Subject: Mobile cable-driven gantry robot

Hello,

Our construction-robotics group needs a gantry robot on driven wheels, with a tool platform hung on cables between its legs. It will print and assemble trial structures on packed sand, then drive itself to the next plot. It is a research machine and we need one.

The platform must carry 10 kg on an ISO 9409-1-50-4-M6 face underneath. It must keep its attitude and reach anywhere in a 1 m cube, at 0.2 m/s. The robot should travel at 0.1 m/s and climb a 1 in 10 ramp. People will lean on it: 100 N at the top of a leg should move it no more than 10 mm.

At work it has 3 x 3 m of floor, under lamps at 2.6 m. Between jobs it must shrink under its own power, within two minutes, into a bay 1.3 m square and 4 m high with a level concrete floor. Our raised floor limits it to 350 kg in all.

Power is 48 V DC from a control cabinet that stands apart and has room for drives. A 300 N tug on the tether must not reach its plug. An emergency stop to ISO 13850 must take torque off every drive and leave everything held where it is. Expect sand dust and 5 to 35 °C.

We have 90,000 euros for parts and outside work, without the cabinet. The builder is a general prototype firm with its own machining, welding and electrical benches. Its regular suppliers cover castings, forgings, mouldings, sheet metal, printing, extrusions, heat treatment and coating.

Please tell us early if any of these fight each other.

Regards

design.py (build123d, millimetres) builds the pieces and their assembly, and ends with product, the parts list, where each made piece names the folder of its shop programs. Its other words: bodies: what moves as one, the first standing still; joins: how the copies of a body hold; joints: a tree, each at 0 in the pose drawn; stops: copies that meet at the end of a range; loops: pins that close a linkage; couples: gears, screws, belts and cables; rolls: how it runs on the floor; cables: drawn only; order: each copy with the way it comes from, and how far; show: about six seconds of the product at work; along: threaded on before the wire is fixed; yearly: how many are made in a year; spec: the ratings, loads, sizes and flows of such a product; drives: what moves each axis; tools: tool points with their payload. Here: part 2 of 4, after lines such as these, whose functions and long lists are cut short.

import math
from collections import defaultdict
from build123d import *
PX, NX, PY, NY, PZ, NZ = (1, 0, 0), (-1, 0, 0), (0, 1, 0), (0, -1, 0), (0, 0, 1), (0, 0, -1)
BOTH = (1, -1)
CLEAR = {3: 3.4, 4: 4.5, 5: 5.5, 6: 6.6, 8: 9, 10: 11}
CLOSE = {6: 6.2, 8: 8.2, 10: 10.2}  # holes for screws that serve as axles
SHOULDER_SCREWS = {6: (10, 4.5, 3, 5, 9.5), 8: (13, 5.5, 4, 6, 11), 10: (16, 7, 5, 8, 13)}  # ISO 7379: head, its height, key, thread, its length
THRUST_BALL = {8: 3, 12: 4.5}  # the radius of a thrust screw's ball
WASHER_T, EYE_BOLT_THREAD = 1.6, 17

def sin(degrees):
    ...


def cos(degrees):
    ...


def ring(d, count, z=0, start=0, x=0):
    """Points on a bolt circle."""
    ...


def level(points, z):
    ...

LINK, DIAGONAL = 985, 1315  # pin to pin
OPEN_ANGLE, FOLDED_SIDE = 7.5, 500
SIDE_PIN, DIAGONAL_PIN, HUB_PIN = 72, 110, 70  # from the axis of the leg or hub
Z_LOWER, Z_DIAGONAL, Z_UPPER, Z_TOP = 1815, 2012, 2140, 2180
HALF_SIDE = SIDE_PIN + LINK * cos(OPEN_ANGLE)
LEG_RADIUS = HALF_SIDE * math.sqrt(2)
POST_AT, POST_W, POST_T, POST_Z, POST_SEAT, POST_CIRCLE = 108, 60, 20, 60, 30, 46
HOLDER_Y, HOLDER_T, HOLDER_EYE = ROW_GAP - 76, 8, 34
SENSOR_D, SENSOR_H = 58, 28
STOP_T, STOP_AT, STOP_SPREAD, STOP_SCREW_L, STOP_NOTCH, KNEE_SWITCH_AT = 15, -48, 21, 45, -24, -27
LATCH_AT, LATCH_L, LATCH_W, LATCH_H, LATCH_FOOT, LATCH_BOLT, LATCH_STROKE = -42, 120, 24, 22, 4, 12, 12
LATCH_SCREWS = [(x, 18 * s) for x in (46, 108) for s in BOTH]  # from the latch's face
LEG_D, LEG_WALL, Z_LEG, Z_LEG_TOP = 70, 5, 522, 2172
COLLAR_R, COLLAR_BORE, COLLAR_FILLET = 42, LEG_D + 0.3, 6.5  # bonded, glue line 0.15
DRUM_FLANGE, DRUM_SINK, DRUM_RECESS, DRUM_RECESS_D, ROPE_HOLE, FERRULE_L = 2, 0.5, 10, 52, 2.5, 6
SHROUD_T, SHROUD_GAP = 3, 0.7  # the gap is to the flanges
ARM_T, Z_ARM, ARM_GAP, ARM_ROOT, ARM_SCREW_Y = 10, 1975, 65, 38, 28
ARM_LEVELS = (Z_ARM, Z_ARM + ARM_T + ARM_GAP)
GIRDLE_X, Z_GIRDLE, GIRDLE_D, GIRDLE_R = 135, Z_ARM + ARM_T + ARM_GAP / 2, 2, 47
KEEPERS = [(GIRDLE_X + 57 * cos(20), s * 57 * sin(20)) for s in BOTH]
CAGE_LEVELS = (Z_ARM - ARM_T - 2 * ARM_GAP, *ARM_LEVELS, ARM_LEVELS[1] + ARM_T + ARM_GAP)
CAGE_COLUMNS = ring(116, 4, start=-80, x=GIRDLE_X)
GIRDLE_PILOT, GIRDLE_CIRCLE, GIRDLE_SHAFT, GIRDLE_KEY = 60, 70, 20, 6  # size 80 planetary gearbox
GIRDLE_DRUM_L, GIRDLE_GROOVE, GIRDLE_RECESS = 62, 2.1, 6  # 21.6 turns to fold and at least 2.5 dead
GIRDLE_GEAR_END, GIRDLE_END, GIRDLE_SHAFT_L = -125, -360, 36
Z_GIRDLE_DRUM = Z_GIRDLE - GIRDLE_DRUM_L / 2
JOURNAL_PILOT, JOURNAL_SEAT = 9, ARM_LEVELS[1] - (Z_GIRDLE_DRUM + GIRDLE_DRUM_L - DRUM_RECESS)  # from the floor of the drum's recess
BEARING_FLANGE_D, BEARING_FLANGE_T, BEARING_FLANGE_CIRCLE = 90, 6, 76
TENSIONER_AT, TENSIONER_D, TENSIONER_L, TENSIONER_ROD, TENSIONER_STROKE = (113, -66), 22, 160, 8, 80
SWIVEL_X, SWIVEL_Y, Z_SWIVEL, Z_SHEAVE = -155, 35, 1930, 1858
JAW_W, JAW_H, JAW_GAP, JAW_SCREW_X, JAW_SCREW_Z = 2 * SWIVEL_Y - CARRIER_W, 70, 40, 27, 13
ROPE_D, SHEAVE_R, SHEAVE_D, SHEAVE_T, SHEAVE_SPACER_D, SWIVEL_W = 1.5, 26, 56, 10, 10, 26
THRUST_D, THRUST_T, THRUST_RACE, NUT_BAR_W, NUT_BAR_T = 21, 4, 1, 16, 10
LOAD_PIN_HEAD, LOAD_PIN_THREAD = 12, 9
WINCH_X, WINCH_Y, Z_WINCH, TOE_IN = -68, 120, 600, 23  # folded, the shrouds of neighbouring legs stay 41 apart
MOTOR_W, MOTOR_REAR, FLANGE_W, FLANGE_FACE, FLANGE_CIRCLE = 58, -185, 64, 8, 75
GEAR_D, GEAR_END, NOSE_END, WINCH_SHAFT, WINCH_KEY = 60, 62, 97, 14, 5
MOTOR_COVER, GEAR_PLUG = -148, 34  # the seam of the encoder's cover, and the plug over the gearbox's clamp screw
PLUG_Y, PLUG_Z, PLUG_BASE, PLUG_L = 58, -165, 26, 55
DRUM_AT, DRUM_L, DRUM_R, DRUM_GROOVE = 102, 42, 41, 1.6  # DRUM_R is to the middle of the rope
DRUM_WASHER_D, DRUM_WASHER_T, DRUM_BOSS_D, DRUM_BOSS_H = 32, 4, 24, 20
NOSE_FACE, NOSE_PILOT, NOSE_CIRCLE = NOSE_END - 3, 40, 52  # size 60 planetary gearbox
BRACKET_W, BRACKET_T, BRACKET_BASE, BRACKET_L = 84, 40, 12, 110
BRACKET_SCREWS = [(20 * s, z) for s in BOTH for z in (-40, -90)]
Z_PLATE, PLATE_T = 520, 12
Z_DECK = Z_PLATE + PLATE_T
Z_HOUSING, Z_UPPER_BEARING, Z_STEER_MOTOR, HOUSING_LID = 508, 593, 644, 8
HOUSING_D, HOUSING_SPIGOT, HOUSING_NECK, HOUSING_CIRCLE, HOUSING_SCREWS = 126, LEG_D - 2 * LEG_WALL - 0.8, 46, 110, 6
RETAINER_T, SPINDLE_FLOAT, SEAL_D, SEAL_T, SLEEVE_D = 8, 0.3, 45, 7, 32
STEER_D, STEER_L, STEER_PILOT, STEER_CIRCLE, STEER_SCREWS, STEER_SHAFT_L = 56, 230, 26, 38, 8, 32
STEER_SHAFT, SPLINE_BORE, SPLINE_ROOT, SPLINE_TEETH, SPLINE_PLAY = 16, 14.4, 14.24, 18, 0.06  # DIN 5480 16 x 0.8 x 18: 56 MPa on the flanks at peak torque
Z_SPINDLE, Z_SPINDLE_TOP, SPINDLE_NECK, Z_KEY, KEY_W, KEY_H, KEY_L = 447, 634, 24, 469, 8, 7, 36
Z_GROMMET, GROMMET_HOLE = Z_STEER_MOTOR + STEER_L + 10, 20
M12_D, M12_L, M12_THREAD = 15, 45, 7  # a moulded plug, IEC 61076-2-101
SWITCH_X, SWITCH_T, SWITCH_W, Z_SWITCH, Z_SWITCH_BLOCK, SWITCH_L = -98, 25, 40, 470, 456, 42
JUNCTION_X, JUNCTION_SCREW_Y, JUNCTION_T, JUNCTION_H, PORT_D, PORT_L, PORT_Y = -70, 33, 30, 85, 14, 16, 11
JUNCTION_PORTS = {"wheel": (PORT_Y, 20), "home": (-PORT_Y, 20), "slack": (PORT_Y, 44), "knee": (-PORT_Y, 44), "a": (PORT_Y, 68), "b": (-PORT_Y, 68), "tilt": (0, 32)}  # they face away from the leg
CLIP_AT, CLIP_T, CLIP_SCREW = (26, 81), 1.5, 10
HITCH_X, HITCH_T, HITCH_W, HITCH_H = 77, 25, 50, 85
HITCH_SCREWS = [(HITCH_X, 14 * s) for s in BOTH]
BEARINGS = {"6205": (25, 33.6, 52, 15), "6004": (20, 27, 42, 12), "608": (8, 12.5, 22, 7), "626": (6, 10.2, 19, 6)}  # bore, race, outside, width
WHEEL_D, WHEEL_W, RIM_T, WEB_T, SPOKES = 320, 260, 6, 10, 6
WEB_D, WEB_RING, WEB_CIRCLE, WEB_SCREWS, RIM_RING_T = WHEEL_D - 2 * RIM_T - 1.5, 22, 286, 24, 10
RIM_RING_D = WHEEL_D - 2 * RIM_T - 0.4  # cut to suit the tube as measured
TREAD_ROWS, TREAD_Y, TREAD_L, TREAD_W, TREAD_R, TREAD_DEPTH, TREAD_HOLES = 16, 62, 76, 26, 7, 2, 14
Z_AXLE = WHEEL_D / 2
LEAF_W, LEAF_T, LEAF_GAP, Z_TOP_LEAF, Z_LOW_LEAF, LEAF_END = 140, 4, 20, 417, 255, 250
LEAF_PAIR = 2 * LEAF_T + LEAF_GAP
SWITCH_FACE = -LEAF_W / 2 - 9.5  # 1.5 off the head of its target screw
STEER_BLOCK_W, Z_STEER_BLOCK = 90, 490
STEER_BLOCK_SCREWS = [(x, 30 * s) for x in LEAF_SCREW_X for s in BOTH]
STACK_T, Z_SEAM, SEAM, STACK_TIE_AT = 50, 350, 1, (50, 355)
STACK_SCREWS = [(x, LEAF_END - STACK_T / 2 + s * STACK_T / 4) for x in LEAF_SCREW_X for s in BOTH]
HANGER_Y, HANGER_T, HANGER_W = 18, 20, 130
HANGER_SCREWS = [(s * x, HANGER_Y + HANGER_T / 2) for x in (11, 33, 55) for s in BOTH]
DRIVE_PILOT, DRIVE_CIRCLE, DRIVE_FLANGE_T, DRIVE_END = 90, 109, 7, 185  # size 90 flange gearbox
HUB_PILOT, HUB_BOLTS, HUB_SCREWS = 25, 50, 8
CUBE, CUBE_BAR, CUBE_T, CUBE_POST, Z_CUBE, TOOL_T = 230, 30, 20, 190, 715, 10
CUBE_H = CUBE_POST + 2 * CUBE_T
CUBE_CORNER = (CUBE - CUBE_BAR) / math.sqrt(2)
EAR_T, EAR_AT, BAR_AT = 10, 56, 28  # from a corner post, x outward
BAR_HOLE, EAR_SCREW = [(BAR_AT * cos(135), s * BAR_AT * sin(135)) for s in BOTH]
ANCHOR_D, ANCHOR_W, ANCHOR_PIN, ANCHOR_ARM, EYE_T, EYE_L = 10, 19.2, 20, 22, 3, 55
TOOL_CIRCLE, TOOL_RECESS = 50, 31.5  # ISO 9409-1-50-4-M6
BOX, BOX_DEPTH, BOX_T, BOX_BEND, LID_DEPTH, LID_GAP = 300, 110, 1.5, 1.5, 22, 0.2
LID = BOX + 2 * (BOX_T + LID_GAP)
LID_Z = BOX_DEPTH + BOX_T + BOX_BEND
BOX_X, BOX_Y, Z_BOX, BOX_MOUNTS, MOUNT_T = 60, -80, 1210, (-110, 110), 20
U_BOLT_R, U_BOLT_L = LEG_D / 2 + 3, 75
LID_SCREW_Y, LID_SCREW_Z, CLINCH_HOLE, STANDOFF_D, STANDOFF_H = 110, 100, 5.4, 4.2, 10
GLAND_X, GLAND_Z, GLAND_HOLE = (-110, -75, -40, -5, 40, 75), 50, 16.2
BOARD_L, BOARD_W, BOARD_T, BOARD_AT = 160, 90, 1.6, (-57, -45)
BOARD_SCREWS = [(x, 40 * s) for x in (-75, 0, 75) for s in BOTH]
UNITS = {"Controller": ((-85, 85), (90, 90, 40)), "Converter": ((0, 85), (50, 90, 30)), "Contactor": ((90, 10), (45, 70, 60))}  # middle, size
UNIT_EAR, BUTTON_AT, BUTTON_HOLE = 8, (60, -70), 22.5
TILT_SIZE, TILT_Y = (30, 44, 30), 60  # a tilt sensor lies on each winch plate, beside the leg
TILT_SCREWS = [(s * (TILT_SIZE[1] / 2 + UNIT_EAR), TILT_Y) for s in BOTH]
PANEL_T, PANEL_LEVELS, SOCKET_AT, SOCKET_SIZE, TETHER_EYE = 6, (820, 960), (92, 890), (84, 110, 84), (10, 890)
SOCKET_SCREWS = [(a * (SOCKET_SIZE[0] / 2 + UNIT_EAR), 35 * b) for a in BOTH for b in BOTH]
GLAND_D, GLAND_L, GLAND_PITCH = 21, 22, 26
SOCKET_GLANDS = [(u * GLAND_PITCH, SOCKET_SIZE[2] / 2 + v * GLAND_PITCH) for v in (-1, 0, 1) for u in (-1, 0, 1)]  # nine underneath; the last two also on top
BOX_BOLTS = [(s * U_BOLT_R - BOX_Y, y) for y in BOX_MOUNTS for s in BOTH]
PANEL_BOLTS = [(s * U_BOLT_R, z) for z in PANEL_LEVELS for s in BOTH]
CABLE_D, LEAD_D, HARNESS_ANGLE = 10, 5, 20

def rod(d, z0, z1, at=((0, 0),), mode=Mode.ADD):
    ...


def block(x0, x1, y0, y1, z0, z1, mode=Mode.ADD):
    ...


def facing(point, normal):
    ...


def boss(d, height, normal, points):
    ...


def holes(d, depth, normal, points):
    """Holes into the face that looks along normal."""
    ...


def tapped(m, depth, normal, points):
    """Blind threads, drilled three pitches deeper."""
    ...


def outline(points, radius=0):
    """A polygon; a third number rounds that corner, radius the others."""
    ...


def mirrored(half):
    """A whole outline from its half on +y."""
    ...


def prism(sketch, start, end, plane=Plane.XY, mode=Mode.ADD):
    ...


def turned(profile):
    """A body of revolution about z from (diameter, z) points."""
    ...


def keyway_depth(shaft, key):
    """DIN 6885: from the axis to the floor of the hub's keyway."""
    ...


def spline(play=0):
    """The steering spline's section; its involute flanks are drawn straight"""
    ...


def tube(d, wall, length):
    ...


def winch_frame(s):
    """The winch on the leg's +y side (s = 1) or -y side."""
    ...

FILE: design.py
def make_upper_block():
    with BuildPart() as part:
        block(-LEAF_W / 2, LEAF_W / 2, LEAF_END - STACK_T, LEAF_END, Z_SEAM, Z_TOP_LEAF)
        chamfer(part.edges().group_by(Axis.Z)[0], SEAM)
        tapped(8, 20, PZ, level(STACK_SCREWS, Z_TOP_LEAF))
        tapped(8, 20, NZ, level(STACK_SCREWS, Z_SEAM))
    return part.part


def make_lower_block():
    with BuildPart() as part:
        block(-LEAF_W / 2, LEAF_W / 2, LEAF_END - STACK_T, LEAF_END, Z_LOW_LEAF + LEAF_PAIR, Z_SEAM)
        chamfer(part.edges().group_by(Axis.Z)[-1], SEAM)
        holes(CLEAR[8], Z_SEAM - Z_LOW_LEAF, PZ, level(STACK_SCREWS, Z_SEAM))
    return part.part


def make_hanger():
    top = Z_LOW_LEAF - Z_AXLE
    with BuildPart() as part:
        rod(HANGER_W, 0, HANGER_T)
        block(-HANGER_W / 2, HANGER_W / 2, 0, top, 0, HANGER_T)
        holes(DRIVE_PILOT, HANGER_T, PZ, [(0, 0, HANGER_T)])
        holes(5, HANGER_T, PZ, ring(DRIVE_CIRCLE, HUB_SCREWS, HANGER_T))
        tapped(8, 20, PY, [(x, top, HANGER_T / 2) for x, _ in HANGER_SCREWS])
    return part.part


def make_wheel_rim():
    """Two rows of shallow seats, each with two holes for a grouser."""
    with BuildPart() as part:
        rod(WHEEL_D, -WHEEL_W / 2, WHEEL_W / 2)
        rod(WHEEL_D - 2 * RIM_T, -WHEEL_W / 2, WHEEL_W / 2, mode=Mode.SUBTRACT)
        seats = [Plane(origin=p, x_dir=PZ, z_dir=p) for p in ring(WHEEL_D - 2 * TREAD_DEPTH, TREAD_ROWS)]
        with BuildSketch(*seats):
            with GridLocations(2 * TREAD_Y, 0, 2, 1):
                RectangleRounded(TREAD_L, TREAD_W, TREAD_R)
        extrude(amount=2 * TREAD_DEPTH, mode=Mode.SUBTRACT)
        with BuildSketch(*seats):
            with Locations(*[(a * TREAD_Y + b * TREAD_HOLES, 0) for a in BOTH for b in BOTH]):
                Circle(CLEAR[6] / 2)
        extrude(amount=-RIM_T, mode=Mode.SUBTRACT)
    return part.part


def make_rim_ring():
    with BuildPart() as part:
        add(tube(RIM_RING_D, WEB_RING, RIM_RING_T))
        holes(5, RIM_RING_T, PZ, ring(WEB_CIRCLE, WEB_SCREWS, RIM_RING_T))
    return part.part


def make_wheel_web():
    r = WEB_D / 2
    with BuildPart() as part:
        with BuildSketch(mode=Mode.PRIVATE) as windows:
            Circle(r - WEB_RING)
            Circle(55, mode=Mode.SUBTRACT)
            with PolarLocations(r / 2, SPOKES):
                Rectangle(r, 26, mode=Mode.SUBTRACT)
            fillet(windows.vertices(), 10)
        rod(2 * r, 0, WEB_T)
        prism(windows.sketch, 0, WEB_T, mode=Mode.SUBTRACT)
        holes(HUB_PILOT, WEB_T, PZ, [(0, 0, WEB_T)])
        holes(CLEAR[6], WEB_T, PZ, ring(HUB_BOLTS, HUB_SCREWS, WEB_T))
        holes(CLEAR[5], WEB_T, PZ, ring(WEB_CIRCLE, WEB_SCREWS, WEB_T))
    return part.part


def make_switch_block():
    with BuildPart() as part:
        block(-SWITCH_T / 2, SWITCH_T / 2, -SWITCH_W / 2, SWITCH_W / 2, Z_SWITCH_BLOCK, Z_PLATE)
        holes(CLEAR[5], Z_PLATE - Z_SWITCH_BLOCK, PZ, [(0, s * SWITCH_W / 3, Z_PLATE) for s in BOTH])
        holes(CLOSE[8], SWITCH_T, PX, [(SWITCH_T / 2, 0, Z_SWITCH)])
    return part.part


def make_hitch_block():
    """Takes a towing ball or a marker plate."""
    with BuildPart() as part:
        block(HITCH_X - HITCH_T / 2, HITCH_X + HITCH_T / 2, -HITCH_W / 2, HITCH_W / 2, 0, HITCH_H)
        tapped(8, 16, NZ, level(HITCH_SCREWS, 0))
        holes(8, HITCH_T, PX, [(HITCH_X + HITCH_T / 2, 0, z) for z in (30, HITCH_H - 20)])
    return part.part


# Platform
def make_platform_frame():
    with BuildPart() as part:
        with BuildSketch():
            RectangleRounded(CUBE, CUBE, 2)
            RectangleRounded(CUBE - 2 * CUBE_BAR, CUBE - 2 * CUBE_BAR, 10, mode=Mode.SUBTRACT)
        extrude(amount=CUBE_T)
        holes(CLEAR[8], CUBE_T, PZ, ring(2 * CUBE_CORNER, 4, CUBE_T, 45))
        holes(6, CUBE_T, PZ, ring(CUBE - CUBE_BAR, 4, CUBE_T))
        for d, (x, y) in ((ANCHOR_D, BAR_HOLE), (6, EAR_SCREW)):
            holes(d, CUBE_T, PZ, [(Rot(0, 0, angle) * Pos(CUBE_CORNER + x, y, CUBE_T)).position for angle in range(45, 360, 90)])
    return part.part


def make_platform_post():
    with BuildPart() as part:
        block(-CUBE_BAR / 2, CUBE_BAR / 2, -CUBE_BAR / 2, CUBE_BAR / 2, 0, CUBE_POST)
        tapped(8, 23, PZ, [(0, 0, CUBE_POST)])
        tapped(8, 23, NZ, [(0, 0, 0)])
    return part.part


def make_anchor_ear():
    with BuildPart() as part:
        prism(outline([(EAR_AT + 13, -13), (EAR_AT + 13, 13), (-10, 16), (-35, -19), (-18, -36), (0, -20)], 6), 0, EAR_T)
        holes(CLEAR[8], EAR_T, PZ, [(0, 0, EAR_T)])
        holes(CLEAR[6], EAR_T, PZ, [(*EAR_SCREW, EAR_T)])
        holes(ANCHOR_D, EAR_T, PZ, [(EAR_AT, 0, EAR_T)])
    return part.part


def make_anchor_swivel():
    """Turns on an upright pin, and holds the rope's eye on a level one."""
    half = ANCHOR_W / 2
    with BuildPart() as part:
        prism(outline(mirrored([(-10, half, 2), (ANCHOR_ARM + 9, half, 6)])), -half, half, Plane.XZ)
        block(ANCHOR_ARM - 9, ANCHOR_ARM + 9, -EYE_T / 2 - 0.4, EYE_T / 2 + 0.4, -half, half, Mode.SUBTRACT)
        holes(CLOSE[ANCHOR_D], ANCHOR_W, PZ, [(0, 0, half)])
        holes(CLOSE[6], ANCHOR_W, PY, [(ANCHOR_ARM, half, 0)])
    return part.part


def make_tool_plate():
    with BuildPart() as part:
        prism(outline(mirrored([(CUBE / 2, 35), (35, CUBE / 2), (-35, CUBE / 2), (-CUBE / 2, 35)]), 5), 0, TOOL_T)
        holes(CLEAR[6], TOOL_T, PZ, ring(CUBE - CUBE_BAR, 4, TOOL_T))
        holes(20, TOOL_T, PZ, ring(120, 8, TOOL_T))
        holes(TOOL_RECESS, TOOL_T, PZ, [(0, 0, TOOL_T)])
        holes(6, TOOL_T, PZ, [*ring(TOOL_CIRCLE, 4, TOOL_T, 45), (TOOL_CIRCLE / 2, 0, TOOL_T)])
    return part.part


# Box
def tray(size, depth):
    """A square floor with four walls folded up from it; the corners stay open, so the walls spring to fit the lid."""
    bend = BOX_BEND + BOX_T
    flat = size / 2 - bend
    wall = outline([(0, 0), (size / 2, 0, bend), (size / 2, depth), (size / 2 - BOX_T, depth), (size / 2 - BOX_T, BOX_T, BOX_BEND), (0, BOX_T)])
    for angle in range(0, 360, 90):
        prism(wall, BOX_T - flat, flat - BOX_T, Plane.XZ.rotated((0, 0, angle)))


def unit_screws(name):
    (x, y), (_, height, _) = UNITS[name]
    return [(x, y + s * (height / 2 + UNIT_EAR)) for s in BOTH]


def make_box():
    with BuildPart() as part:
        tray(BOX, BOX_DEPTH)
        holes(CLEAR[6], BOX_T, NZ, level(BOX_BOLTS, 0))
        holes(STANDOFF_D, BOX_T, NZ, [(BOARD_AT[0] + x, BOARD_AT[1] + y, 0) for x, y in BOARD_SCREWS])
        holes(CLINCH_HOLE, BOX_T, NZ, level([p for name in UNITS for p in unit_screws(name)], 0))
        holes(GLAND_HOLE, BOX_T, NY, [(x, -BOX / 2, GLAND_Z) for x in GLAND_X])
        holes(CLINCH_HOLE, BOX, PX, [(BOX / 2, s * LID_SCREW_Y, LID_SCREW_Z) for s in BOTH])
    return part.part


def make_box_lid():
    with BuildPart() as part:
        tray(LID, LID_DEPTH)
        holes(CLEAR[4], LID, PX, [(LID / 2, s * LID_SCREW_Y, LID_Z - LID_SCREW_Z) for s in BOTH])
        holes(BUTTON_HOLE, BOX_T, NZ, [(-BUTTON_AT[0], BUTTON_AT[1], 0)])
    return part.part


def make_leg_saddle():
    with BuildPart() as part:
        prism(outline(mirrored([(26, U_BOLT_R + 8), (BOX_X, U_BOLT_R + 8)]), 2), 0, MOUNT_T)
        holes(LEG_D, MOUNT_T, PZ, [(0, 0, MOUNT_T)])
        holes(CLEAR[6], BOX_X, PX, [(BOX_X, s * U_BOLT_R, MOUNT_T / 2) for s in BOTH])
    return part.part


def make_socket_panel():
    low, high, end = PANEL_LEVELS[0] - 30, PANEL_LEVELS[1] + 30, SOCKET_AT[0] + SOCKET_SIZE[0] / 2 + 2 * UNIT_EAR
    with BuildPart() as part:
        prism(outline([(-48, low), (end, low), (end, high), (-48, high)], 6), 0, PANEL_T)
        holes(CLEAR[6], PANEL_T, PZ, level(PANEL_BOLTS, PANEL_T))
        holes(CLEAR[10], PANEL_T, PZ, [(*TETHER_EYE, PANEL_T)])
        holes(6, PANEL_T, PZ, [(SOCKET_AT[0] + x, SOCKET_AT[1] + y, PANEL_T) for x, y in SOCKET_SCREWS])
    return part.part


def make_board():
    with BuildPart() as part:
        block(-BOARD_L / 2, BOARD_L / 2, -BOARD_W / 2, BOARD_W / 2, 0, BOARD_T)
        holes(3.2, BOARD_T, PZ, level(BOARD_SCREWS, BOARD_T))
    return part.part


# Bought units
def chamfered_square(width, corner):
    half = width / 2
    return outline(mirrored([(half, half - corner), (half - corner, half), (corner - half, half), (-half, half - corner)]))


def make_winch_motor():
    with BuildPart() as part:
        prism(chamfered_square(MOTOR_W, 7), MOTOR_REAR, -16)
        chamfer(part.edges().group_by(Axis.Z)[0], 3)
        prism(chamfered_square(FLANGE_W, 2), -16, FLANGE_FACE)
        prism(chamfered_square(MOTOR_W + 2, 7) - chamfered_square(MOTOR_W - 1, 7), MOTOR_COVER, MOTOR_COVER + 1, mode=Mode.SUBTRACT)
        rod(GEAR_D, FLANGE_FACE, GEAR_END)
        holes(10, 2, PY, [(0, GEAR_D / 2, GEAR_PLUG)])
        block(-PLUG_BASE / 2, PLUG_BASE / 2, 0, PLUG_Y + 13, PLUG_Z - PLUG_BASE / 2, PLUG_Z + PLUG_BASE / 2)
        holes(5, 12, PZ, ring(FLANGE_CIRCLE, 4, FLANGE_FACE, 45))
    return part.part


def make_winch_output_housing():
    with BuildPart() as part:
        turned([(0, GEAR_END), (GEAR_D, GEAR_END), (GEAR_D, NOSE_FACE), (NOSE_PILOT, NOSE_FACE), (NOSE_PILOT, NOSE_END), (20.1, NOSE_END), (20.1, NOSE_END - 20), (0, NOSE_END - 20)])
        holes(5, 10, PZ, ring(NOSE_CIRCLE, 4, NOSE_FACE, 45))
    return part.part


def keyed_shaft(d, key, length, shoulder, thread):
    """A gearbox's output: its shoulder is at z = 0, and its end has a DIN 332 thread."""
    with BuildPart() as part:
        turned([(0, -shoulder), (d + 6, -shoulder), (d + 6, 0), (d - 0.02, 0), (d - 0.02, length - 0.5), (d - 1, length), (0, length)])
        block(0, keyway_depth(d, key) - 0.3, 0.01 - key / 2, key / 2 - 0.01, 3, length - 3)
        holes(thread, 2.5 * thread, PZ, [(0, 0, length)])
    return part.part


def make_winch_shaft():
    return keyed_shaft(WINCH_SHAFT, WINCH_KEY, DRUM_L - DRUM_RECESS - 1, DRUM_AT - NOSE_END + 20, 5)


def make_servo_plug():
    with BuildPart() as part:
        turned([(0, 0), (22, 0), (22, 20), (19, 22), (19, PLUG_L - 10), (15, PLUG_L), (0, PLUG_L)])
    return part.part


def make_girdle_gearbox():
    with BuildPart() as part:
        turned([(0, GIRDLE_GEAR_END), (80, GIRDLE_GEAR_END), (80, 0), (GIRDLE_PILOT - 0.03, 0), (GIRDLE_PILOT - 0.03, 3), (GIRDLE_SHAFT + 6.1, 3), (GIRDLE_SHAFT + 6.1, -20), (0, -20)])
        prism(chamfered_square(80, 6), GIRDLE_GEAR_END, GIRDLE_GEAR_END + 30)
        holes(6, 13, PZ, ring(GIRDLE_CIRCLE, 4, 0, 45))
    return part.part


def make_girdle_motor():
    with BuildPart() as part:
        turned([(0, GIRDLE_GEAR_END), (57, GIRDLE_GEAR_END), (57, GIRDLE_END + 25), (53, GIRDLE_END + 23), (20, GIRDLE_END + 23), (20, GIRDLE_END), (0, GIRDLE_END)])
    return part.part


def make_girdle_shaft():
    return keyed_shaft(GIRDLE_SHAFT, GIRDLE_KEY, GIRDLE_SHAFT_L, Z_GIRDLE_DRUM + GIRDLE_RECESS - Z_ARM + 20, 6)


def make_steering_motor():
    """Its M12 socket looks sideways, out through the hole in the leg."""
    socket = Z_GROMMET - Z_STEER_MOTOR
    with BuildPart() as part:
        turned([(STEER_SHAFT + 0.1, 15), (STEER_SHAFT + 0.1, -3), (STEER_PILOT - 0.03, -3), (STEER_PILOT - 0.03, 0), (STEER_D, 0), (STEER_D, STEER_L), (0, STEER_L), (0, 15)])
        block(-STEER_D / 2, 0, -8, 8, STEER_L, socket + 8)
        holes(12, M12_THREAD + 1, NX, [(-STEER_D / 2, 0, socket)])
        holes(4, 10, NZ, ring(STEER_CIRCLE, STEER_SCREWS))
    return part.part


def make_steering_shaft():
    with BuildPart() as part:
        rod(STEER_SHAFT - 0.02, -5, 15)
        prism(outline(spline(SPLINE_PLAY)), -STEER_SHAFT_L, -5)
    return part.part


def make_steering_plug():
    with BuildPart() as part:
        turned([(0, -M12_THREAD), (12, -M12_THREAD), (12, 0), (M12_D, 0), (M12_D, M12_L - 12), (LEAD_D + 3, M12_L), (0, M12_L)])
    return part.part


def make_wheel_motor():
    face = HANGER_Y + HANGER_T
    with BuildPart() as part:
        turned([(0, 24), (63.1, 24), (63.1, 11), (DRIVE_PILOT - 2, 11), (DRIVE_PILOT - 0.04, 12), (DRIVE_PILOT - 0.04, face), (118, face), (118, face + DRIVE_FLANGE_T), (84, face + DRIVE_FLANGE_T),
                (84, 100), (60, 100), (60, DRIVE_END - 2), (56, DRIVE_END), (15, DRIVE_END), (15, DRIVE_END + 25), (0, DRIVE_END + 25)])
        holes(CLEAR[5], DRIVE_FLANGE_T, NZ, ring(DRIVE_CIRCLE, HUB_SCREWS, face))
    return part.part


def make_wheel_flange():
    with BuildPart() as part:
        turned([(0, -WEB_T / 2), (HUB_PILOT - 2, -WEB_T / 2), (HUB_PILOT - 0.04, 1 - WEB_T / 2), (HUB_PILOT - 0.04, WEB_T / 2), (63, WEB_T / 2), (63, 24), (0, 24)])
        holes(6, 13, NZ, ring(HUB_BOLTS, HUB_SCREWS, WEB_T / 2))
    return part.part


def make_spindle_key():
    with BuildPart() as part:
        with BuildSketch(Plane.YZ):
            SlotOverall(KEY_L - 0.2, KEY_W - 0.02, rotation=90)
        extrude(amount=KEY_H)
    return part.part


def make_shaft_seal():
    with BuildPart() as part:
        turned([(SEAL_D, 0), (SEAL_D, SEAL_T), (SLEEVE_D + 2, SEAL_T), (SLEEVE_D, 3), (SLEEVE_D, 2), (SLEEVE_D + 3, 2), (SLEEVE_D + 5, SEAL_T - 2), (SEAL_D - 3, SEAL_T - 2), (SEAL_D - 3, 0)])
    return part.part


def make_proximity_switch():
    with BuildPart() as part:
        rod(8, 0, SWITCH_L)
    return part.part


def make_angle_sensor():
    with BuildPart() as part:
        turned([(24, 0), (SENSOR_D, 0), (SENSOR_D, SENSOR_H - 4), (SENSOR_D - 8, SENSOR_H), (0, SENSOR_H), (0, 9), (24, 9)])
        holes(CLEAR[4], SENSOR_H, PZ, ring(POST_CIRCLE, 3, SENSOR_H, 90))
        holes(8, SENSOR_H - HOLDER_T, PZ, ring(POST_CIRCLE, 3, SENSOR_H, 90))
    return part.part


def make_magnet_screw():
    with BuildPart() as part:
        rod(6, -12, 0)
        prism(hexagon(10), 0, 6)
    return part.part


def thrust_screw(m):
    """Its origin is the middle of the ball, whose flat lies on the work; it is drawn round"""
    ball = THRUST_BALL[m]
    end = STOP_SCREW_L - ball
    with BuildPart() as part:
        Sphere(ball)
        turned([(0, 0), (2 * ball, 0), (m, 2), (m, end), (0, end)])
        prism(hexagon(m / 2), end - 5, end, mode=Mode.SUBTRACT)
    return part.part


def make_latch():
    """Its origin lies under its face, and y is up."""
    with BuildPart() as part:
        block(0, LATCH_L, 0, LATCH_H, -LATCH_W / 2, LATCH_W / 2)
        chamfer(part.edges().filter_by(Axis.X).group_by(Axis.Y)[-1], 2)
        block(LATCH_SCREWS[0][0] - 6, LATCH_L, 0, LATCH_FOOT, -LATCH_W, LATCH_W)
        block(0, 4 * LATCH_STROKE, (LATCH_H - LATCH_BOLT - 0.1) / 2, (LATCH_H + LATCH_BOLT + 0.1) / 2, -LATCH_BOLT / 2 - 0.05, LATCH_BOLT / 2 + 0.05, Mode.SUBTRACT)
        holes(CLEAR[5], LATCH_FOOT, PY, [(x, LATCH_FOOT, z) for x, z in LATCH_SCREWS])
    return part.part


def make_latch_bolt():
    with BuildPart() as part:
        block(-LATCH_STROKE, 3 * LATCH_STROKE, (LATCH_H - LATCH_BOLT) / 2, (LATCH_H + LATCH_BOLT) / 2, -LATCH_BOLT / 2, LATCH_BOLT / 2)
        chamfer(part.edges().filter_by(Axis.Z).group_by(Axis.X)[0].sort_by(Axis.Y)[0], 3)
    return part.part


def make_tensioner():
    """Its origin is the middle of its eye, and the wire pulls along x."""
    width = BEARINGS["608"][3]
    with BuildPart() as part:
        rod(18, -width / 2, width / 2)
        block(0, 20, -6, 6, -width / 2, width / 2)
        boss(TENSIONER_D, TENSIONER_L - 20, PX, [(20, 0, 0)])
        block(25, 55, -6, 6, -TENSIONER_D, 0)
        holes(TENSIONER_ROD + 0.1, TENSIONER_STROKE + 40, PX, [(TENSIONER_L, 0, 0)])
        holes(CLOSE[8], width, PZ, [(0, 0, width / 2)])
    return part.part


def make_tensioner_rod():
    with BuildPart() as part:
        boss(TENSIONER_ROD, TENSIONER_STROKE + 40, PX, [(TENSIONER_L - 40, 0, 0)])
        boss(TENSIONER_ROD + 4, 20, PX, [(TENSIONER_L + TENSIONER_STROKE, 0, 0)])
    return part.part


def make_load_pin():
    with BuildPart() as part:
        rod(6, -SWIVEL_W - LOAD_PIN_THREAD, 0)
        prism(hexagon(13), 0, LOAD_PIN_HEAD)
    return part.part


def make_eye_bolt():
    """DIN 580 M10."""
    with BuildPart() as part:
        turned([(0, -EYE_BOLT_THREAD), (10, -EYE_BOLT_THREAD), (10, 0), (25, 0), (25, 3), (16, 8), (0, 8)])
        with Locations(Pos(0, 0, 23) * Rot(90, 0, 0)):
            Torus(17.5, 4.5)
    return part.part


def shoulder_screw(d, length):
    head, height, key, m, thread = SHOULDER_SCREWS[d]
    with BuildPart() as part:
        turned([(0, height), (head, height), (head, 0), (d - 0.02, 0), (d - 0.02, -length), (m, -length), (m, -length - thread), (0, -length - thread)])
        prism(hexagon(key), 2, height, mode=Mode.SUBTRACT)
    return part.part


def make_u_bolt():
    with BuildPart() as part:
        with BuildSketch():
            with Locations((U_BOLT_R, 0)):
                Circle(3)
        revolve(axis=Axis.Y, revolution_arc=180)
        rod(6, 0, U_BOLT_L, [(s * U_BOLT_R, 0) for s in BOTH])
    return part.part


def make_lead_clip():
    with BuildPart() as part:
        boss(LEAD_D + 2 * CLIP_T, 10, PX, [(-5, 0, LEAD_D / 2 + CLIP_T)])
        block(-5, 5, -1, CLIP_SCREW + 6, 0, CLIP_T)
        holes(LEAD_D + 0.1, 10, PX, [(5, 0, LEAD_D / 2 + CLIP_T)])
        holes(CLEAR[5], CLIP_T, PZ, [(0, CLIP_SCREW, CLIP_T)])
    return part.part


def make_rope_eye():
    with BuildPart() as part:
        rod(14, -EYE_T / 2, EYE_T / 2)
        block(0, 16, -2.5, 2.5, -EYE_T / 2, EYE_T / 2)
        boss(6, EYE_L - 14, PX, [(14, 0, 0)])
        holes(CLOSE[6], EYE_T, PZ, [(0, 0, EYE_T / 2)])
    return part.part


def make_leg_junction():
    with BuildPart() as part:
        prism(outline(mirrored([(JUNCTION_T / 2, 25), (-JUNCTION_T / 2, 25)]), 4), 0, JUNCTION_H)
        block(-10, 10, -JUNCTION_SCREW_Y - 7, JUNCTION_SCREW_Y + 7, 0, 4)
        boss(PORT_D, PORT_L, PZ, [(0, s * PORT_Y, JUNCTION_H) for s in BOTH])
        boss(PORT_D, PORT_L, NX, [(-JUNCTION_T / 2, y, z) for y, z in JUNCTION_PORTS.values()])
        holes(CLEAR[5], 4, PZ, [(0, s * JUNCTION_SCREW_Y, 4) for s in BOTH])
    return part.part


def make_tether_socket():
    width, height, depth = SOCKET_SIZE
    with BuildPart() as part:
        prism(outline(mirrored([(width / 2, height / 2), (-width / 2, height / 2)]), 3), 0, depth)
        prism(outline(mirrored([(width / 2 + UNIT_EAR + 7, height / 2 - 12), (-width / 2 - UNIT_EAR - 7, height / 2 - 12)]), 3), 0, PANEL_T)
        boss(GLAND_D, GLAND_L, NY, [(x, -height / 2, z) for x, z in SOCKET_GLANDS])
        boss(GLAND_D, GLAND_L, PY, [(x, height / 2, z) for x, z in SOCKET_GLANDS[-2:]])
        block(12 - width / 2, width / 2 - 12, 12 - height / 2, height / 2 - 12, depth - 10, depth, Mode.SUBTRACT)
        holes(CLEAR[6], PANEL_T, PZ, level(SOCKET_SCREWS, PANEL_T))
    return part.part


def eared_unit(width, height, depth):
    """A case with a fixing ear above and below."""
    with BuildPart() as part:
        prism(outline(mirrored([(width / 2, height / 2), (-width / 2, height / 2)]), 3), 0, depth)
        block(-10, 10, -height / 2 - UNIT_EAR - 6, height / 2 + UNIT_EAR + 6, 0, 4)
        holes(CLEAR[4], 4, PZ, [(0, s * (height / 2 + UNIT_EAR), 4) for s in BOTH])
    return part.part


def make_stop_button():
    with BuildPart() as part:
        turned([(0, -35), (20, -35), (20, -14), (22, -14), (22, 0), (30, 0), (30, 8), (18, 8), (18, 16), (40, 16), (40, 24), (30, 29), (0, 30)])
    return part.part


def make_gland():
    with BuildPart() as part:
        turned([(0, -8), (16, -8), (16, 5.5), (21, 5.5), (21, 20), (15, 25), (0, 25)])
        prism(hexagon(19), 0, 3.5)
        rod(CABLE_D, -8, 25, mode=Mode.SUBTRACT)
    return part.part


def make_grommet():
    with BuildPart() as part:
        turned([(M12_D - 0.5, 2), (GROMMET_HOLE + 5, 2), (GROMMET_HOLE + 5, 0), (GROMMET_HOLE + 0.4, 0), (GROMMET_HOLE + 0.4, -5), (GROMMET_HOLE - 1, -6.5), (M12_D - 0.5, -6.5)])
    return part.part


def make_leg_plug():
    with BuildPart() as part:
        bore = LEG_D - 2 * LEG_WALL
        turned([(0, 4), (LEG_D - 4, 4), (LEG_D, 2), (LEG_D, 0), (bore, 0), (bore, -4), (bore + 0.8, -4), (bore, -9), (bore + 0.8, -9), (bore - 1, -15), (bore - 5, -15), (bore - 5, 0), (0, 0)])
    return part.part

def cable_tie(d, rows):
    """Drawn tight round a tube and the cables that lie on its +x side."""
    with BuildPart() as part:
        for grow, mode in ((1.3, Mode.ADD), (0, Mode.SUBTRACT)):
            r, reach, half = d / 2 + grow, d / 2 + rows * CABLE_D + 1 + grow, 1.5 * CABLE_D + 2 + grow
            tangent = math.degrees(math.atan2(half, reach) + math.acos(r / math.hypot(half, reach)))
            rod(2 * r, -2.4, 2.4, mode=mode)
            prism(outline(mirrored([(0, 0), (r * cos(tangent), r * sin(tangent)), (reach, half, 4 + grow)])), -2.4, 2.4, mode=mode)
    return part.part


def make_stack_tie():
    """Drawn tight round the bracket's upper block and the wheel's lead."""
    with BuildPart() as part:
        for grow, mode in ((1.3, Mode.ADD), (0, Mode.SUBTRACT)):
            x, near, far = LEAF_W / 2 + grow, LEAF_END - STACK_T - grow, LEAF_END + grow
            hump = [(STACK_TIE_AT[0] + s * LEAD_D / 2, far + LEAD_D + 0.5) for s in BOTH]
            prism(outline([(-x, near), (x, near), (x, far), *hump, (-x, far)], grow), -2.4, 2.4, mode=mode)
    return part.part


# Standard parts
def hexagon(flats):
    return outline([p[:2] for p in ring(flats / cos(30), 6)])


def cap_screw(m, length):
    head, key = {3: (5.5, 2.5), 4: (7, 3), 5: (8.5, 4), 6: (10, 5), 8: (13, 6), 10: (16, 8)}[m]
    with BuildPart() as part:
        rod(m, -length, 0)
        rod(head, 0, m)
        prism(hexagon(key), m / 2, m, mode=Mode.SUBTRACT)
    return part.part


def button_screw(m, length):
    head, key = {4: (7.6, 2.5), 5: (9.5, 3), 6: (10.5, 4), 8: (14, 5)}[m]
    with BuildPart() as part:
        turned([(0, -length), (m, -length), (m, 0), (head, 0), (head, 0.12 * m), (head * 0.52, 0.55 * m), (0, 0.55 * m)])
        prism(hexagon(key), 0.2 * m, m, mode=Mode.SUBTRACT)
    return part.part


def nut(m, flats, height, collar_height=0):
    with BuildPart() as part:
        prism(hexagon(flats), 0, height)
        if collar_height:
            rod(0.9 * flats, height, height + collar_height)
        rod(m, 0, height + collar_height, mode=Mode.SUBTRACT)
    return part.part


def bearing_ring(size, outer):
    """The outer ring takes in the balls and seals"""
    bore, race, outside, width = BEARINGS[size]
    return tube(outside, (outside - race - 0.1) / 2, width) if outer else tube(race, (race - bore) / 2, width)


def make_clinch_nut():
    with BuildPart() as part:
        turned([(4, -0.9), (CLINCH_HOLE, -0.9), (CLINCH_HOLE, 0), (7.9, 0), (7.9, 2), (4, 2)])
    return part.part


def make_tie_rod():
    with BuildPart() as part:
        rod(5, -320, 0)
    return part.part


# Layout: where each copy goes, what it moves with and when it is fitted
places, bodies = defaultdict(list), defaultdict(list, {"leg 1": []})
joins, joints, loops, stops, couples, drives, cables = [], [], [], [], [], [], []
LEGS = (1, 2, 3, 4)  # leg 1 carries the box and the girdle winch; side n runs from leg n to the next
ROPES = {"a": 1, "b": -1}  # rope a goes to a bottom corner of the platform, rope b to a top corner
LEAD_ROPE = "1b"  # the platform's six freedoms are counted along this rope: swivel, slope, length, twist, eye and anchor
SWING_RANGE, DIP_RANGE = [-50, 50], [-28, 42]  # a rope's turn and slope, from the corners of the workspace to the folded roof
WINCH_RANGE = [-1600, 1600]  # 9 of a drum's 20 turns
UNLATCHED = {f"latch {n}": LATCH_STROKE for n in LEGS}
ALONG_X = Plane((0, 0, 0), x_dir=PZ, z_dir=PX).location
ALONG_Y = Plane((0, 0, 0), x_dir=NX, z_dir=PY).location
FLIPPED, REVERSED = Rot(180, 0, 0), Rot(0, 0, 180)
CLIP = Pos(*CLIP_AT, Z_PLATE) * Rot(0, 180, 0)  # from here the wheel's lead hangs in a loop of 490, of which full steering takes 400
GIRDLE_SEAT = Pos(GIRDLE_X, 0, Z_GIRDLE_DRUM) * Rot(0, 0, 45)


def point(frame, x=0, y=0, z=0):
    return (frame * Pos(x, y, z)).position


def way(frame, direction):
    return point(frame, *direction) - frame.position


def after(n):
    return n % 4 + 1


def before(n):
    return (n - 2) % 4 + 1


def leg_frame(n):
    return Rot(0, 0, 90 * (n - 1)) * Pos(LEG_RADIUS, 0, 0)


def link_frames(n, z):
    """A row of side n: the rising link from its leg's pin, and the falling link from the knee."""
    side = Rot(0, 0, 90 * n - 45) * Pos(HALF_SIDE, 0, z) * Plane.YZ.location
    return side * Pos(SIDE_PIN - HALF_SIDE, 0, 0) * Rot(0, 0, OPEN_ANGLE), side * Pos(0, LINK * sin(OPEN_ANGLE), 0) * Rot(0, 0, -OPEN_ANGLE)


def post_frame(n):
    return link_frames(n, Z_LOWER)[1] * Pos(POST_AT, 0, 0) * Rot(0, 0, OPEN_ANGLE)


class Stage:
    """A run of assembly steps."""

    def __init__(self, body):
        self.body, self.steps = body, []

    def copy(self, piece, place, body=None):
        places[piece].append(place)
        name = f"{piece}-{len(places[piece])}"
        bodies[body or self.body].append(name)
        return name

    def step(self, names, direction, travel):
        self.steps.append({"put": names, "from": Vector(direction), "travel": travel} if self.steps else {"put": names})
        return names

    def put(self, piece, place, direction=PZ, travel=30, join=None):
        """One copy; it comes from direction, in its own frame."""
        name, = self.step([self.copy(piece, place)], way(place, direction), travel)
        if join:
            joins.append([name, *join])
        return name

    def unit(self, parts, direction, travel):
        """The parts of one bought unit; direction is in the frame of the first."""
        return self.step([self.copy(*part) for part in parts], way(parts[0][1], direction), travel)

    def fasten(self, piece, frame, normal, points, join=None, travel=0):
        """Screws or nuts on the face that looks along normal. Screws without a lock nut go in with threadlocker."""
        length = piece.rpartition("x")[2]
        names = [self.copy(piece, frame * facing(p, normal)) for p in points]
        joins.extend([name, *join] for name in names if join)
        return self.step(names, way(frame, normal), travel or (int(length) + 2 if length.isdigit() else 25))

    def on_washers(self, screw, washer, thickness, frame, normal, points, travel=0):
        self.fasten(washer, frame, normal, points, travel=travel or 10)
        self.fasten(screw, frame, normal, [Vector(p) + Vector(normal) * thickness for p in points], travel=travel)

    def switch(self, frame, near, far):
        """A proximity switch with its face at the origin; a nut on each side of its holder sets the gap."""
        self.put("Proximity switch", frame, PZ, SWITCH_L)
        self.put("Switch nut", frame * Pos(0, 0, near) * FLIPPED, PZ, near + 1)
        self.put("Switch nut", frame * Pos(0, 0, far))

    def take(self, name, stage, direction=PZ, travel=0):
        self.steps.append({"group": name, "steps": stage.steps})
        self.steps.append({"put": ["@" + name], "from": Vector(direction), "travel": travel} if travel else {"put": ["@" + name]})

    def tie(self, piece, frames, round_what):
        names = [self.copy(piece, frame) for frame in frames]
        joins.extend([name, round_what, "tie"] for name in names)
        self.steps.append({"put": names, "in_place": "tied"})


def hinge(name, on, moves, frame, **words):
    joints.append({"name": name, "type": "hinge", "on": on, "moves": moves, "at": frame.position, "axis": way(frame, PZ), **words})


def slide(name, on, frame, **words):
    joints.append({"name": name, "type": "slide", "on": on, "moves": name, "at": frame.position, "axis": way(frame, PX), **words})


def drive(joint, by, rated, peak, speed, brake=True):
    drives.append({"joint": joint, "by": list(by), "rated": rated, "peak": peak, "speed": speed, "brake": brake})


def leaf_pair(stage, leg, leaf, z, spacer):
    """Two leaves from height z up, with a spacer between them at each end."""
    stage.put(leaf, leg * Pos(0, 0, z))
    stage.put(spacer, leg * Pos(0, 0, z + LEAF_T))
    stage.put("Stack spacer", leg * Pos(0, 0, z + LEAF_T))
    stage.put(leaf, leg * Pos(0, 0, z + LEAF_T + LEAF_GAP))


def upper_arm(n):
    leg, stage = leg_frame(n), Stage(f"bracket {n}")
    stage.put("Upper block", leg)
    leaf_pair(stage, leg, "Upper leaf", Z_TOP_LEAF, "Leaf clamp")
    stage.fasten("Cap screw M8x45", leg, PZ, level(STACK_SCREWS, Z_TOP_LEAF + LEAF_PAIR))
    return stage


def lower_arm(n):
    leg, stage = leg_frame(n), Stage(f"bracket {n}")
    axle = leg * Pos(0, 0, Z_AXLE) * ALONG_Y
    stage.put("Hanger", axle * Pos(0, 0, HANGER_Y))
    motor = stage.unit([("Wheel motor", axle), ("Wheel flange", axle, f"wheel {n}")], PZ, 50)
    stage.fasten("Cap screw M5x20", axle, PZ, ring(DRIVE_CIRCLE, HUB_SCREWS, HANGER_Y + HANGER_T + DRIVE_FLANGE_T))
    leaf_pair(stage, leg, "Lower leaf", Z_LOW_LEAF, "Hanger spacer")
    stage.fasten("Cap screw M8x45", leg, PZ, level(HANGER_SCREWS, Z_LOW_LEAF + LEAF_PAIR))
    wheel = Stage(f"wheel {n}")
    rim = wheel.put("Wheel rim", axle * Rot(0, 0, 180 / TREAD_ROWS))
    wheel.put("Rim ring", axle * Pos(0, 0, WEB_T / 2), PZ, WHEEL_W / 2, (rim, "weld"))  # TIG, as are all welds
    wheel.put("Wheel web", axle * Pos(0, 0, -WEB_T / 2), NZ, WHEEL_W / 2 + WEB_T)
    wheel.fasten("Button screw M5x20", axle, NZ, ring(WEB_CIRCLE, WEB_SCREWS, -WEB_T / 2))
    stage.take(f"wheel {n}", wheel, way(axle, NZ), WHEEL_W / 2 + WEB_T)
    stage.body = wheel.body
    stage.fasten("Cap screw M6x20", axle, NZ, ring(HUB_BOLTS, HUB_SCREWS, -WEB_T / 2))
    stage.body = f"bracket {n}"
    stage.put("Lower block", leg)
    hinge(f"steer {n}", f"leg {n}", stage.body, leg * Pos(0, 0, Z_HOUSING), range=[-90, 90])
    hinge(f"wheel {n}", stage.body, wheel.body, axle)
    drive(f"wheel {n}", motor, 45, 90, 40)  # 0.32 N m through 160:1; the drivers give the peak only while the knees are latched
    return stage


def steering(n, stage):
    leg, d = leg_frame(n), BEARINGS["6205"][0]
    cartridge, spindle, retainer = Stage(stage.body), Stage(f"bracket {n}"), Stage(stage.body)
    cartridge.put("Steering housing", leg)
    face = leg * Pos(0, 0, Z_STEER_MOTOR)
    motor = cartridge.unit([("Steering motor", face), ("Steering shaft", face, spindle.body)], PZ, 40)
    cartridge.fasten("Cap screw M4x16", leg, NZ, ring(STEER_CIRCLE, STEER_SCREWS, Z_STEER_MOTOR - HOUSING_LID), travel=150)
    shaft = spindle.put("Steering spindle", leg)
    for z, direction in ((Z_HOUSING, NZ), (Z_UPPER_BEARING, PZ)):
        inner, _ = spindle.unit([("Inner ring 6205", leg * Pos(0, 0, z)), ("Outer ring 6205", leg * Pos(0, 0, z), stage.body)], direction, 80)
        joins.append([inner, shaft, "press"])
    cartridge.take(f"spindle {n}", spindle, NZ, 130)  # by hand, turned until the spline enters
    stage.take(f"steering {n}", cartridge, NZ, 360)
    cover = retainer.put("Bearing retainer", leg * Pos(0, 0, Z_HOUSING - RETAINER_T))
    retainer.put("Shaft seal", leg * Pos(0, 0, Z_HOUSING - RETAINER_T), PZ, 12, (cover, "press"))
    stage.take(f"retainer {n}", retainer, NZ, 70)
    stage.fasten("Cap screw M6x30", leg, NZ, ring(HOUSING_CIRCLE, HOUSING_SCREWS, Z_HOUSING - RETAINER_T, 30))
    stage.put("Steering plug", leg * facing((-STEER_D / 2, 0, Z_GROMMET), NX))
    stage.put("Grommet", leg * facing((-LEG_D / 2, 0, Z_GROMMET), NX), PZ, M12_L, (f"Leg tube-{n}", "press"))
    stage.body = spindle.body
    stage.put("Seal sleeve", leg * Pos(0, 0, Z_STEER_BLOCK), NZ, 70)
    stage.put("Spindle key", leg * Pos(d / 2 - 4, 0, Z_KEY), PX, 10)
    stage.put("Steering block", leg, NZ, 50)
    stage.fasten("Cap screw M8x16", leg, NX, [(-LEAF_W / 2, 0, Z_SWITCH)])  # the home switch's target
    stage.take(f"upper arm {n}", upper_arm(n), NZ, 30)
    stage.fasten("Cap screw M8x45", leg, NZ, level(STEER_BLOCK_SCREWS, Z_TOP_LEAF))
    stage.fasten("Cap screw M10x50", leg, NZ, [(0, 0, Z_TOP_LEAF)])
    stage.body = cartridge.body
    home = Stage(stage.body)
    home.put("Switch block", leg * Pos(SWITCH_X, 0, 0))
    home.switch(leg * facing((SWITCH_FACE, 0, Z_SWITCH), NX), SWITCH_FACE - SWITCH_X - SWITCH_T / 2, SWITCH_FACE - SWITCH_X + SWITCH_T / 2)
    stage.take(f"home switch {n}", home, way(leg, NX), 40)
    stage.fasten("Cap screw M5x75", leg, NZ, [(SWITCH_X, s * SWITCH_W / 3, Z_SWITCH_BLOCK) for s in BOTH])
    stage.put("Lead clip", leg * CLIP, PZ, 10)
    stage.fasten("Button screw M5x12", leg * CLIP, PZ, [(0, CLIP_SCREW, CLIP_T)])
    stage.put("Leg junction", leg * Pos(JUNCTION_X, 0, Z_DECK), PZ, 140)
    stage.fasten("Button screw M5x12", leg, PZ, [(JUNCTION_X, s * JUNCTION_SCREW_Y, Z_DECK + 4) for s in BOTH])
    stage.put("Tilt sensor", leg * Pos(0, TILT_Y, Z_DECK) * Rot(0, 0, 90))
    stage.fasten("Button screw M4x12", leg, PZ, level(TILT_SCREWS, Z_DECK + 4))
    stage.take(f"lower arm {n}", lower_arm(n), NZ, 30)  # the wheel comes last, and leaves the screws above it free until then
    stage.body = spindle.body
    stage.fasten("Cap screw M8x110", leg, NZ, level(STACK_SCREWS, Z_LOW_LEAF))
    stage.tie("Stack tie", [leg * Pos(0, 0, STACK_TIE_AT[1])], f"Upper block-{n}")
    stage.body = cartridge.body
    drive(f"steer {n}", motor, 60, 90, 30)  # 0.26 N m through 353:1; a braked wheel under 850 N scrubs round with 33 N m at friction 0.6


def drum_on(stage, piece, frame, length, body):
    fixed, stage.body, floor = stage.body, body, frame * Pos(0, 0, length - DRUM_RECESS)
    stage.put(piece, frame, PZ, length + 2)
    stage.put("Ferrule", floor * Pos(0.15 - DRUM_RECESS_D / 2, 0, DRUM_RECESS / 2) * ALONG_X, PX, DRUM_RECESS)
    if piece == "Girdle drum":
        journal, seat = Stage(body), floor * Pos(0, 0, JOURNAL_SEAT)
        stub = journal.put("Drum journal", floor)
        inner, _ = journal.unit([("Inner ring 6004", seat), ("Outer ring 6004", seat, fixed)], PZ, 15)
        joins.append([inner, stub, "press"])
        stage.take("drum journal", journal, PZ, 25)
        stage.fasten("Cap screw M6x45", seat, PZ, [(0, 0, BEARINGS["6004"][3])])
        hinge(body, fixed, body, frame)
    else:
        stage.put("Drum washer", floor)
        stage.fasten("Button screw M5x30", floor, PZ, [(0, 0, DRUM_BOSS_H)])
        hinge(body, fixed, body, frame, range=WINCH_RANGE)
    stage.body = fixed


def winch(n, rope, stage):
    frame, name = leg_frame(n) * winch_frame(ROPES[rope]), f"winch {n}{rope}"
    stage.put("Winch bracket", frame, PY)
    stage.on_washers("Cap screw M6x25", "Large washer M6", WASHER_T, frame, PY, [(x, Z_DECK - Z_WINCH + BRACKET_BASE, z) for x, z in BRACKET_SCREWS], 170)
    plug = frame * facing((ROPES[rope] * PLUG_BASE / 2, PLUG_Y, PLUG_Z), (ROPES[rope], 0, 0))
    _, housing, _, shaft = stage.unit([("Winch motor", frame), ("Winch output housing", frame), ("Servo plug", plug), ("Winch shaft", frame * Pos(0, 0, DRUM_AT), name)], NZ, 250)
    stage.on_washers("Cap screw M5x20", "Washer M5", 1, frame, PZ, ring(FLANGE_CIRCLE, 4, BRACKET_T / 2, 45))
    stage.put("Drum shroud", frame, PZ, 45)
    stage.on_washers("Button screw M5x12", "Washer M5", 1, frame, PZ, ring(NOSE_CIRCLE, 4, NOSE_FACE + SHROUD_T, 45))
    drum_on(stage, "Left drum" if rope == "a" else "Right drum", frame * Pos(0, 0, DRUM_AT), DRUM_L, name)
    # 0.52 N m through 25:1 gives 290 N and 0.3 m/s at the rope; the loaded platform asks 120 N at most.
    # The peak is the drive's current limit, 490 N: within the sheave bearing's static rating and half the rope's breaking load.
    drive(name, (housing, shaft), 12, 20, 420)


def sheave_on(stage, piece, size, frame, name, direction, travel):
    wheel, seat = Stage(name), frame * Pos(0, 0, -BEARINGS[size][3] / 2)
    disc = wheel.put(piece, frame)
    outer, _ = wheel.unit([(f"Outer ring {size}", seat), (f"Inner ring {size}", seat, stage.body)], PZ, 15)
    joins.append([outer, disc, "press"])
    stage.take(name, wheel, direction, travel)
    hinge(name, stage.body, name, frame, **({"range": DIP_RANGE, "after": {f"winch {LEAD_ROPE}": 1100}} if name == f"sheave {LEAD_ROPE}" else {}))


def corner(n, rope):
    """The platform's corner to which a rope runs, a quarter turn round from its leg."""
    return Rot(0, 0, 90 * (n - 1 + ROPES[rope])) * Pos(CUBE_CORNER, 0, Z_CUBE if rope == "a" else Z_CUBE + CUBE_H)


def anchor(n, rope):
    """The middle of the rope's anchor swivel: on an ear at the bottom, on the frame at the top."""
    return point(corner(n, rope), *((EAR_AT, 0) if rope == "a" else BAR_HOLE), ANCHOR_PIN / 2)


def rope_line(n, rope, shift=Vector()):
    """For a platform shifted against the leg: the swivel's frame, the rope's slope, where it leaves the sheave, and the pin of its eye."""
    axis = point(leg_frame(n), SWIVEL_X, ROPES[rope] * SWIVEL_Y, Z_SHEAVE)
    run = anchor(n, rope) + shift - axis
    frame, reach = Pos(axis) * Rot(0, 0, math.degrees(math.atan2(run.Y, run.X))), math.hypot(run.X, run.Y) - SHEAVE_R - ANCHOR_ARM
    slope = math.degrees(math.atan2(-run.Z, reach) + math.asin(SHEAVE_R / math.hypot(run.Z, reach)))
    return frame, slope, point(frame, SHEAVE_R * (1 + sin(slope)), 0, SHEAVE_R * cos(slope)), point(frame, SHEAVE_R + reach, 0, run.Z)


def swivel(n, rope, stage):
    s, arm = ROPES[rope], Stage(f"swivel {n}{rope}")
    jaw, frame = leg_frame(n) * Pos(SWIVEL_X, s * SWIVEL_Y, Z_SWIVEL), rope_line(n, rope)[0]
    axle, half = frame * Pos(SHEAVE_R, 0, 0) * ALONG_Y, BEARINGS["626"][3] / 2
    stage.put("Swivel jaw", jaw, (0, s, 0))
    stage.on_washers("Cap screw M6x55", "Large washer M6", WASHER_T, jaw, (0, s, 0), [(JAW_SCREW_X, s * JAW_W / 2, z * JAW_SCREW_Z) for z in BOTH])
    arm.put("Swivel arm", frame * Pos(0, 0, Z_SWIVEL - Z_SHEAVE))
    seat = jaw * Pos(0, 0, -JAW_GAP / 2)
    arm.unit([("Thrust cage", seat * Pos(0, 0, THRUST_RACE)), ("Thrust race", seat, stage.body)], NZ, 6)
    pack = Stage(arm.body)
    pack.put("Sheave spacer", axle * FLIPPED * Pos(0, 0, half))
    sheave_on(pack, "Rope sheave", "626", axle, f"sheave {n}{rope}", way(axle, PZ), 10)
    pack.put("Sheave spacer", axle * Pos(0, 0, half))
    arm.take(f"sheave pack {n}{rope}", pack, NZ, 50)
    arm.fasten("Load pin", axle, (0, 0, -s), [(0, 0, -s * SWIVEL_W / 2)], travel=SWIVEL_W + LOAD_PIN_THREAD + 2)
    arm.fasten("Lock nut M6", axle, (0, 0, s), [(0, 0, s * SWIVEL_W / 2)])
    stage.take(arm.body, arm, way(jaw, NX), 50)
    stage.put("Shoulder screw 8x70", jaw * Pos(0, 0, JAW_H / 2), PZ, JAW_H + 12)
    stage.put("Lock nut M6", jaw * facing((0, 0, -JAW_H / 2), NZ), PZ, 11.5)
    hinge(arm.body, stage.body, arm.body, jaw, slack=True)


def girdle_frame(n, angle):
    """Where the wire lies on the sheave of leg n; it runs along y."""
    return leg_frame(n) * Pos(GIRDLE_X, 0, Z_GIRDLE) * Rot(0, 0, angle) * Pos(GIRDLE_R, 0, 0)


def tensioner_frame():
    eye = point(leg_frame(1), *TENSIONER_AT, Z_GIRDLE)
    return Plane(eye, x_dir=girdle_frame(4, 45).position - eye, z_dir=PZ).location


def tensioner(stage):
    """Holds the girdle's dead end. When the wire slackens its spring takes up 80, and its switch stops the drum until the legs have caught up"""
    frame = tensioner_frame()
    stage.put("Axle spacer", frame * Pos(0, 0, -ARM_GAP / 2))
    stage.unit([("Tensioner", frame), ("Tensioner rod", frame, "tensioner")], PZ, 10)
    stage.put("Axle spacer", frame * Pos(0, 0, BEARINGS["608"][3] / 2))
    slide("tensioner", stage.body, frame * Pos(TENSIONER_L, 0, 0), range=[-TENSIONER_STROKE, 0], holds_by="load")


def head_front(n):
    """The head's front plate, with the outrigger or, on leg 1, the girdle winch in its cage."""
    leg, stage = leg_frame(n), Stage(f"leg {n}")
    plate, top = "Cage plate" if n == 1 else "Outrigger arm", ARM_LEVELS[1] + ARM_T

    def arm(z, travel=5):
        stage.put(plate, leg * Pos(0, 0, z), PZ, travel)
        stage.fasten("Cap screw M5x20", leg, NX, [(COLLAR_R, s * ARM_SCREW_Y, z + ARM_T / 2) for s in BOTH])

    stage.put("Head front", leg * Pos(COLLAR_R, 0, 0) * Plane.YZ.location)
    arm(Z_ARM)
    if n == 1:
        face, seat = leg * Pos(GIRDLE_X, 0, Z_ARM), leg * GIRDLE_SEAT
        gearbox, _, shaft = stage.unit([("Girdle gearbox", face), ("Girdle motor", face), ("Girdle shaft", seat * Pos(0, 0, GIRDLE_RECESS), "girdle drum")], NZ, 70)
        stage.fasten("Cap screw M6x20", face, PZ, ring(GIRDLE_CIRCLE, 4, ARM_T, 45))
        drum_on(stage, "Girdle drum", seat, GIRDLE_DRUM_L, "girdle drum")
        stage.fasten("Keeper", leg, PZ, level(CAGE_COLUMNS, Z_ARM + ARM_T))
        stage.put("Girdle shroud", face * Pos(0, 0, ARM_T), PZ, ARM_GAP + 30)
        tensioner(stage)
        arm(ARM_LEVELS[1], 25)
        stage.put("Bearing flange", leg * Pos(GIRDLE_X, 0, top))
        stage.fasten("Cap screw M5x16", leg, PZ, ring(BEARING_FLANGE_CIRCLE, 4, top + BEARING_FLANGE_T, 0, GIRDLE_X))
        stage.fasten("Cap screw M8x100", leg, PZ, [(*TENSIONER_AT, top)])
        stage.fasten("Lock nut M8", leg, NZ, [(*TENSIONER_AT, Z_ARM)])
        stage.fasten("Keeper", leg, PZ, level(CAGE_COLUMNS, top))
        stage.put(plate, leg * Pos(0, 0, CAGE_LEVELS[-1]))
        stage.fasten("Cage column", leg, NZ, level(CAGE_COLUMNS, Z_ARM))
        stage.put(plate, leg * Pos(0, 0, CAGE_LEVELS[0]), NZ, 150)
        stage.fasten("Tie rod M5x320", leg, PZ, level(CAGE_COLUMNS, CAGE_LEVELS[-1] + 2 * ARM_T))
        stage.fasten("Lock nut M5", leg, PZ, level(CAGE_COLUMNS, CAGE_LEVELS[-1] + ARM_T))
        stage.fasten("Lock nut M5", leg, NZ, level(CAGE_COLUMNS, CAGE_LEVELS[0]))
        # 0.45 N m through 100:1 pulls 850 N at 0.15 m/s; the current limit, 950 N, is under half the wire's breaking load.
        # The wire only folds; the roof's weight and the wheels unfold. Torque is given open (1 m of wire a radian), speed folded (7.4 m)
        drive("fold", (gearbox, shaft), 850, 950, 1.2)
        return stage
    axle, half = leg * Pos(GIRDLE_X, 0, Z_GIRDLE), BEARINGS["608"][3] / 2
    stage.put("Axle spacer", leg * Pos(GIRDLE_X, 0, Z_ARM + ARM_T))
    sheave_on(stage, "Girdle sheave", "608", axle * FLIPPED, f"girdle sheave {n}", PZ, 10)  # its shoulder rests on the bearing
    stage.put("Axle spacer", axle * Pos(0, 0, half))
    stage.fasten("Keeper", leg, PZ, level(KEEPERS, Z_ARM + ARM_T))
    arm(ARM_LEVELS[1])
    stage.fasten("Cap screw M8x100", leg, PZ, [(GIRDLE_X, 0, top)])
    stage.fasten("Lock nut M8", leg, NZ, [(GIRDLE_X, 0, Z_ARM)])  # tightened to 9 N m only, as is the tensioner's: full torque would crush the axle spacers
    stage.fasten("Cap screw M5x100", leg, PZ, level(KEEPERS, top))
    stage.fasten("Lock nut M5", leg, NZ, level(KEEPERS, Z_ARM))
    return stage
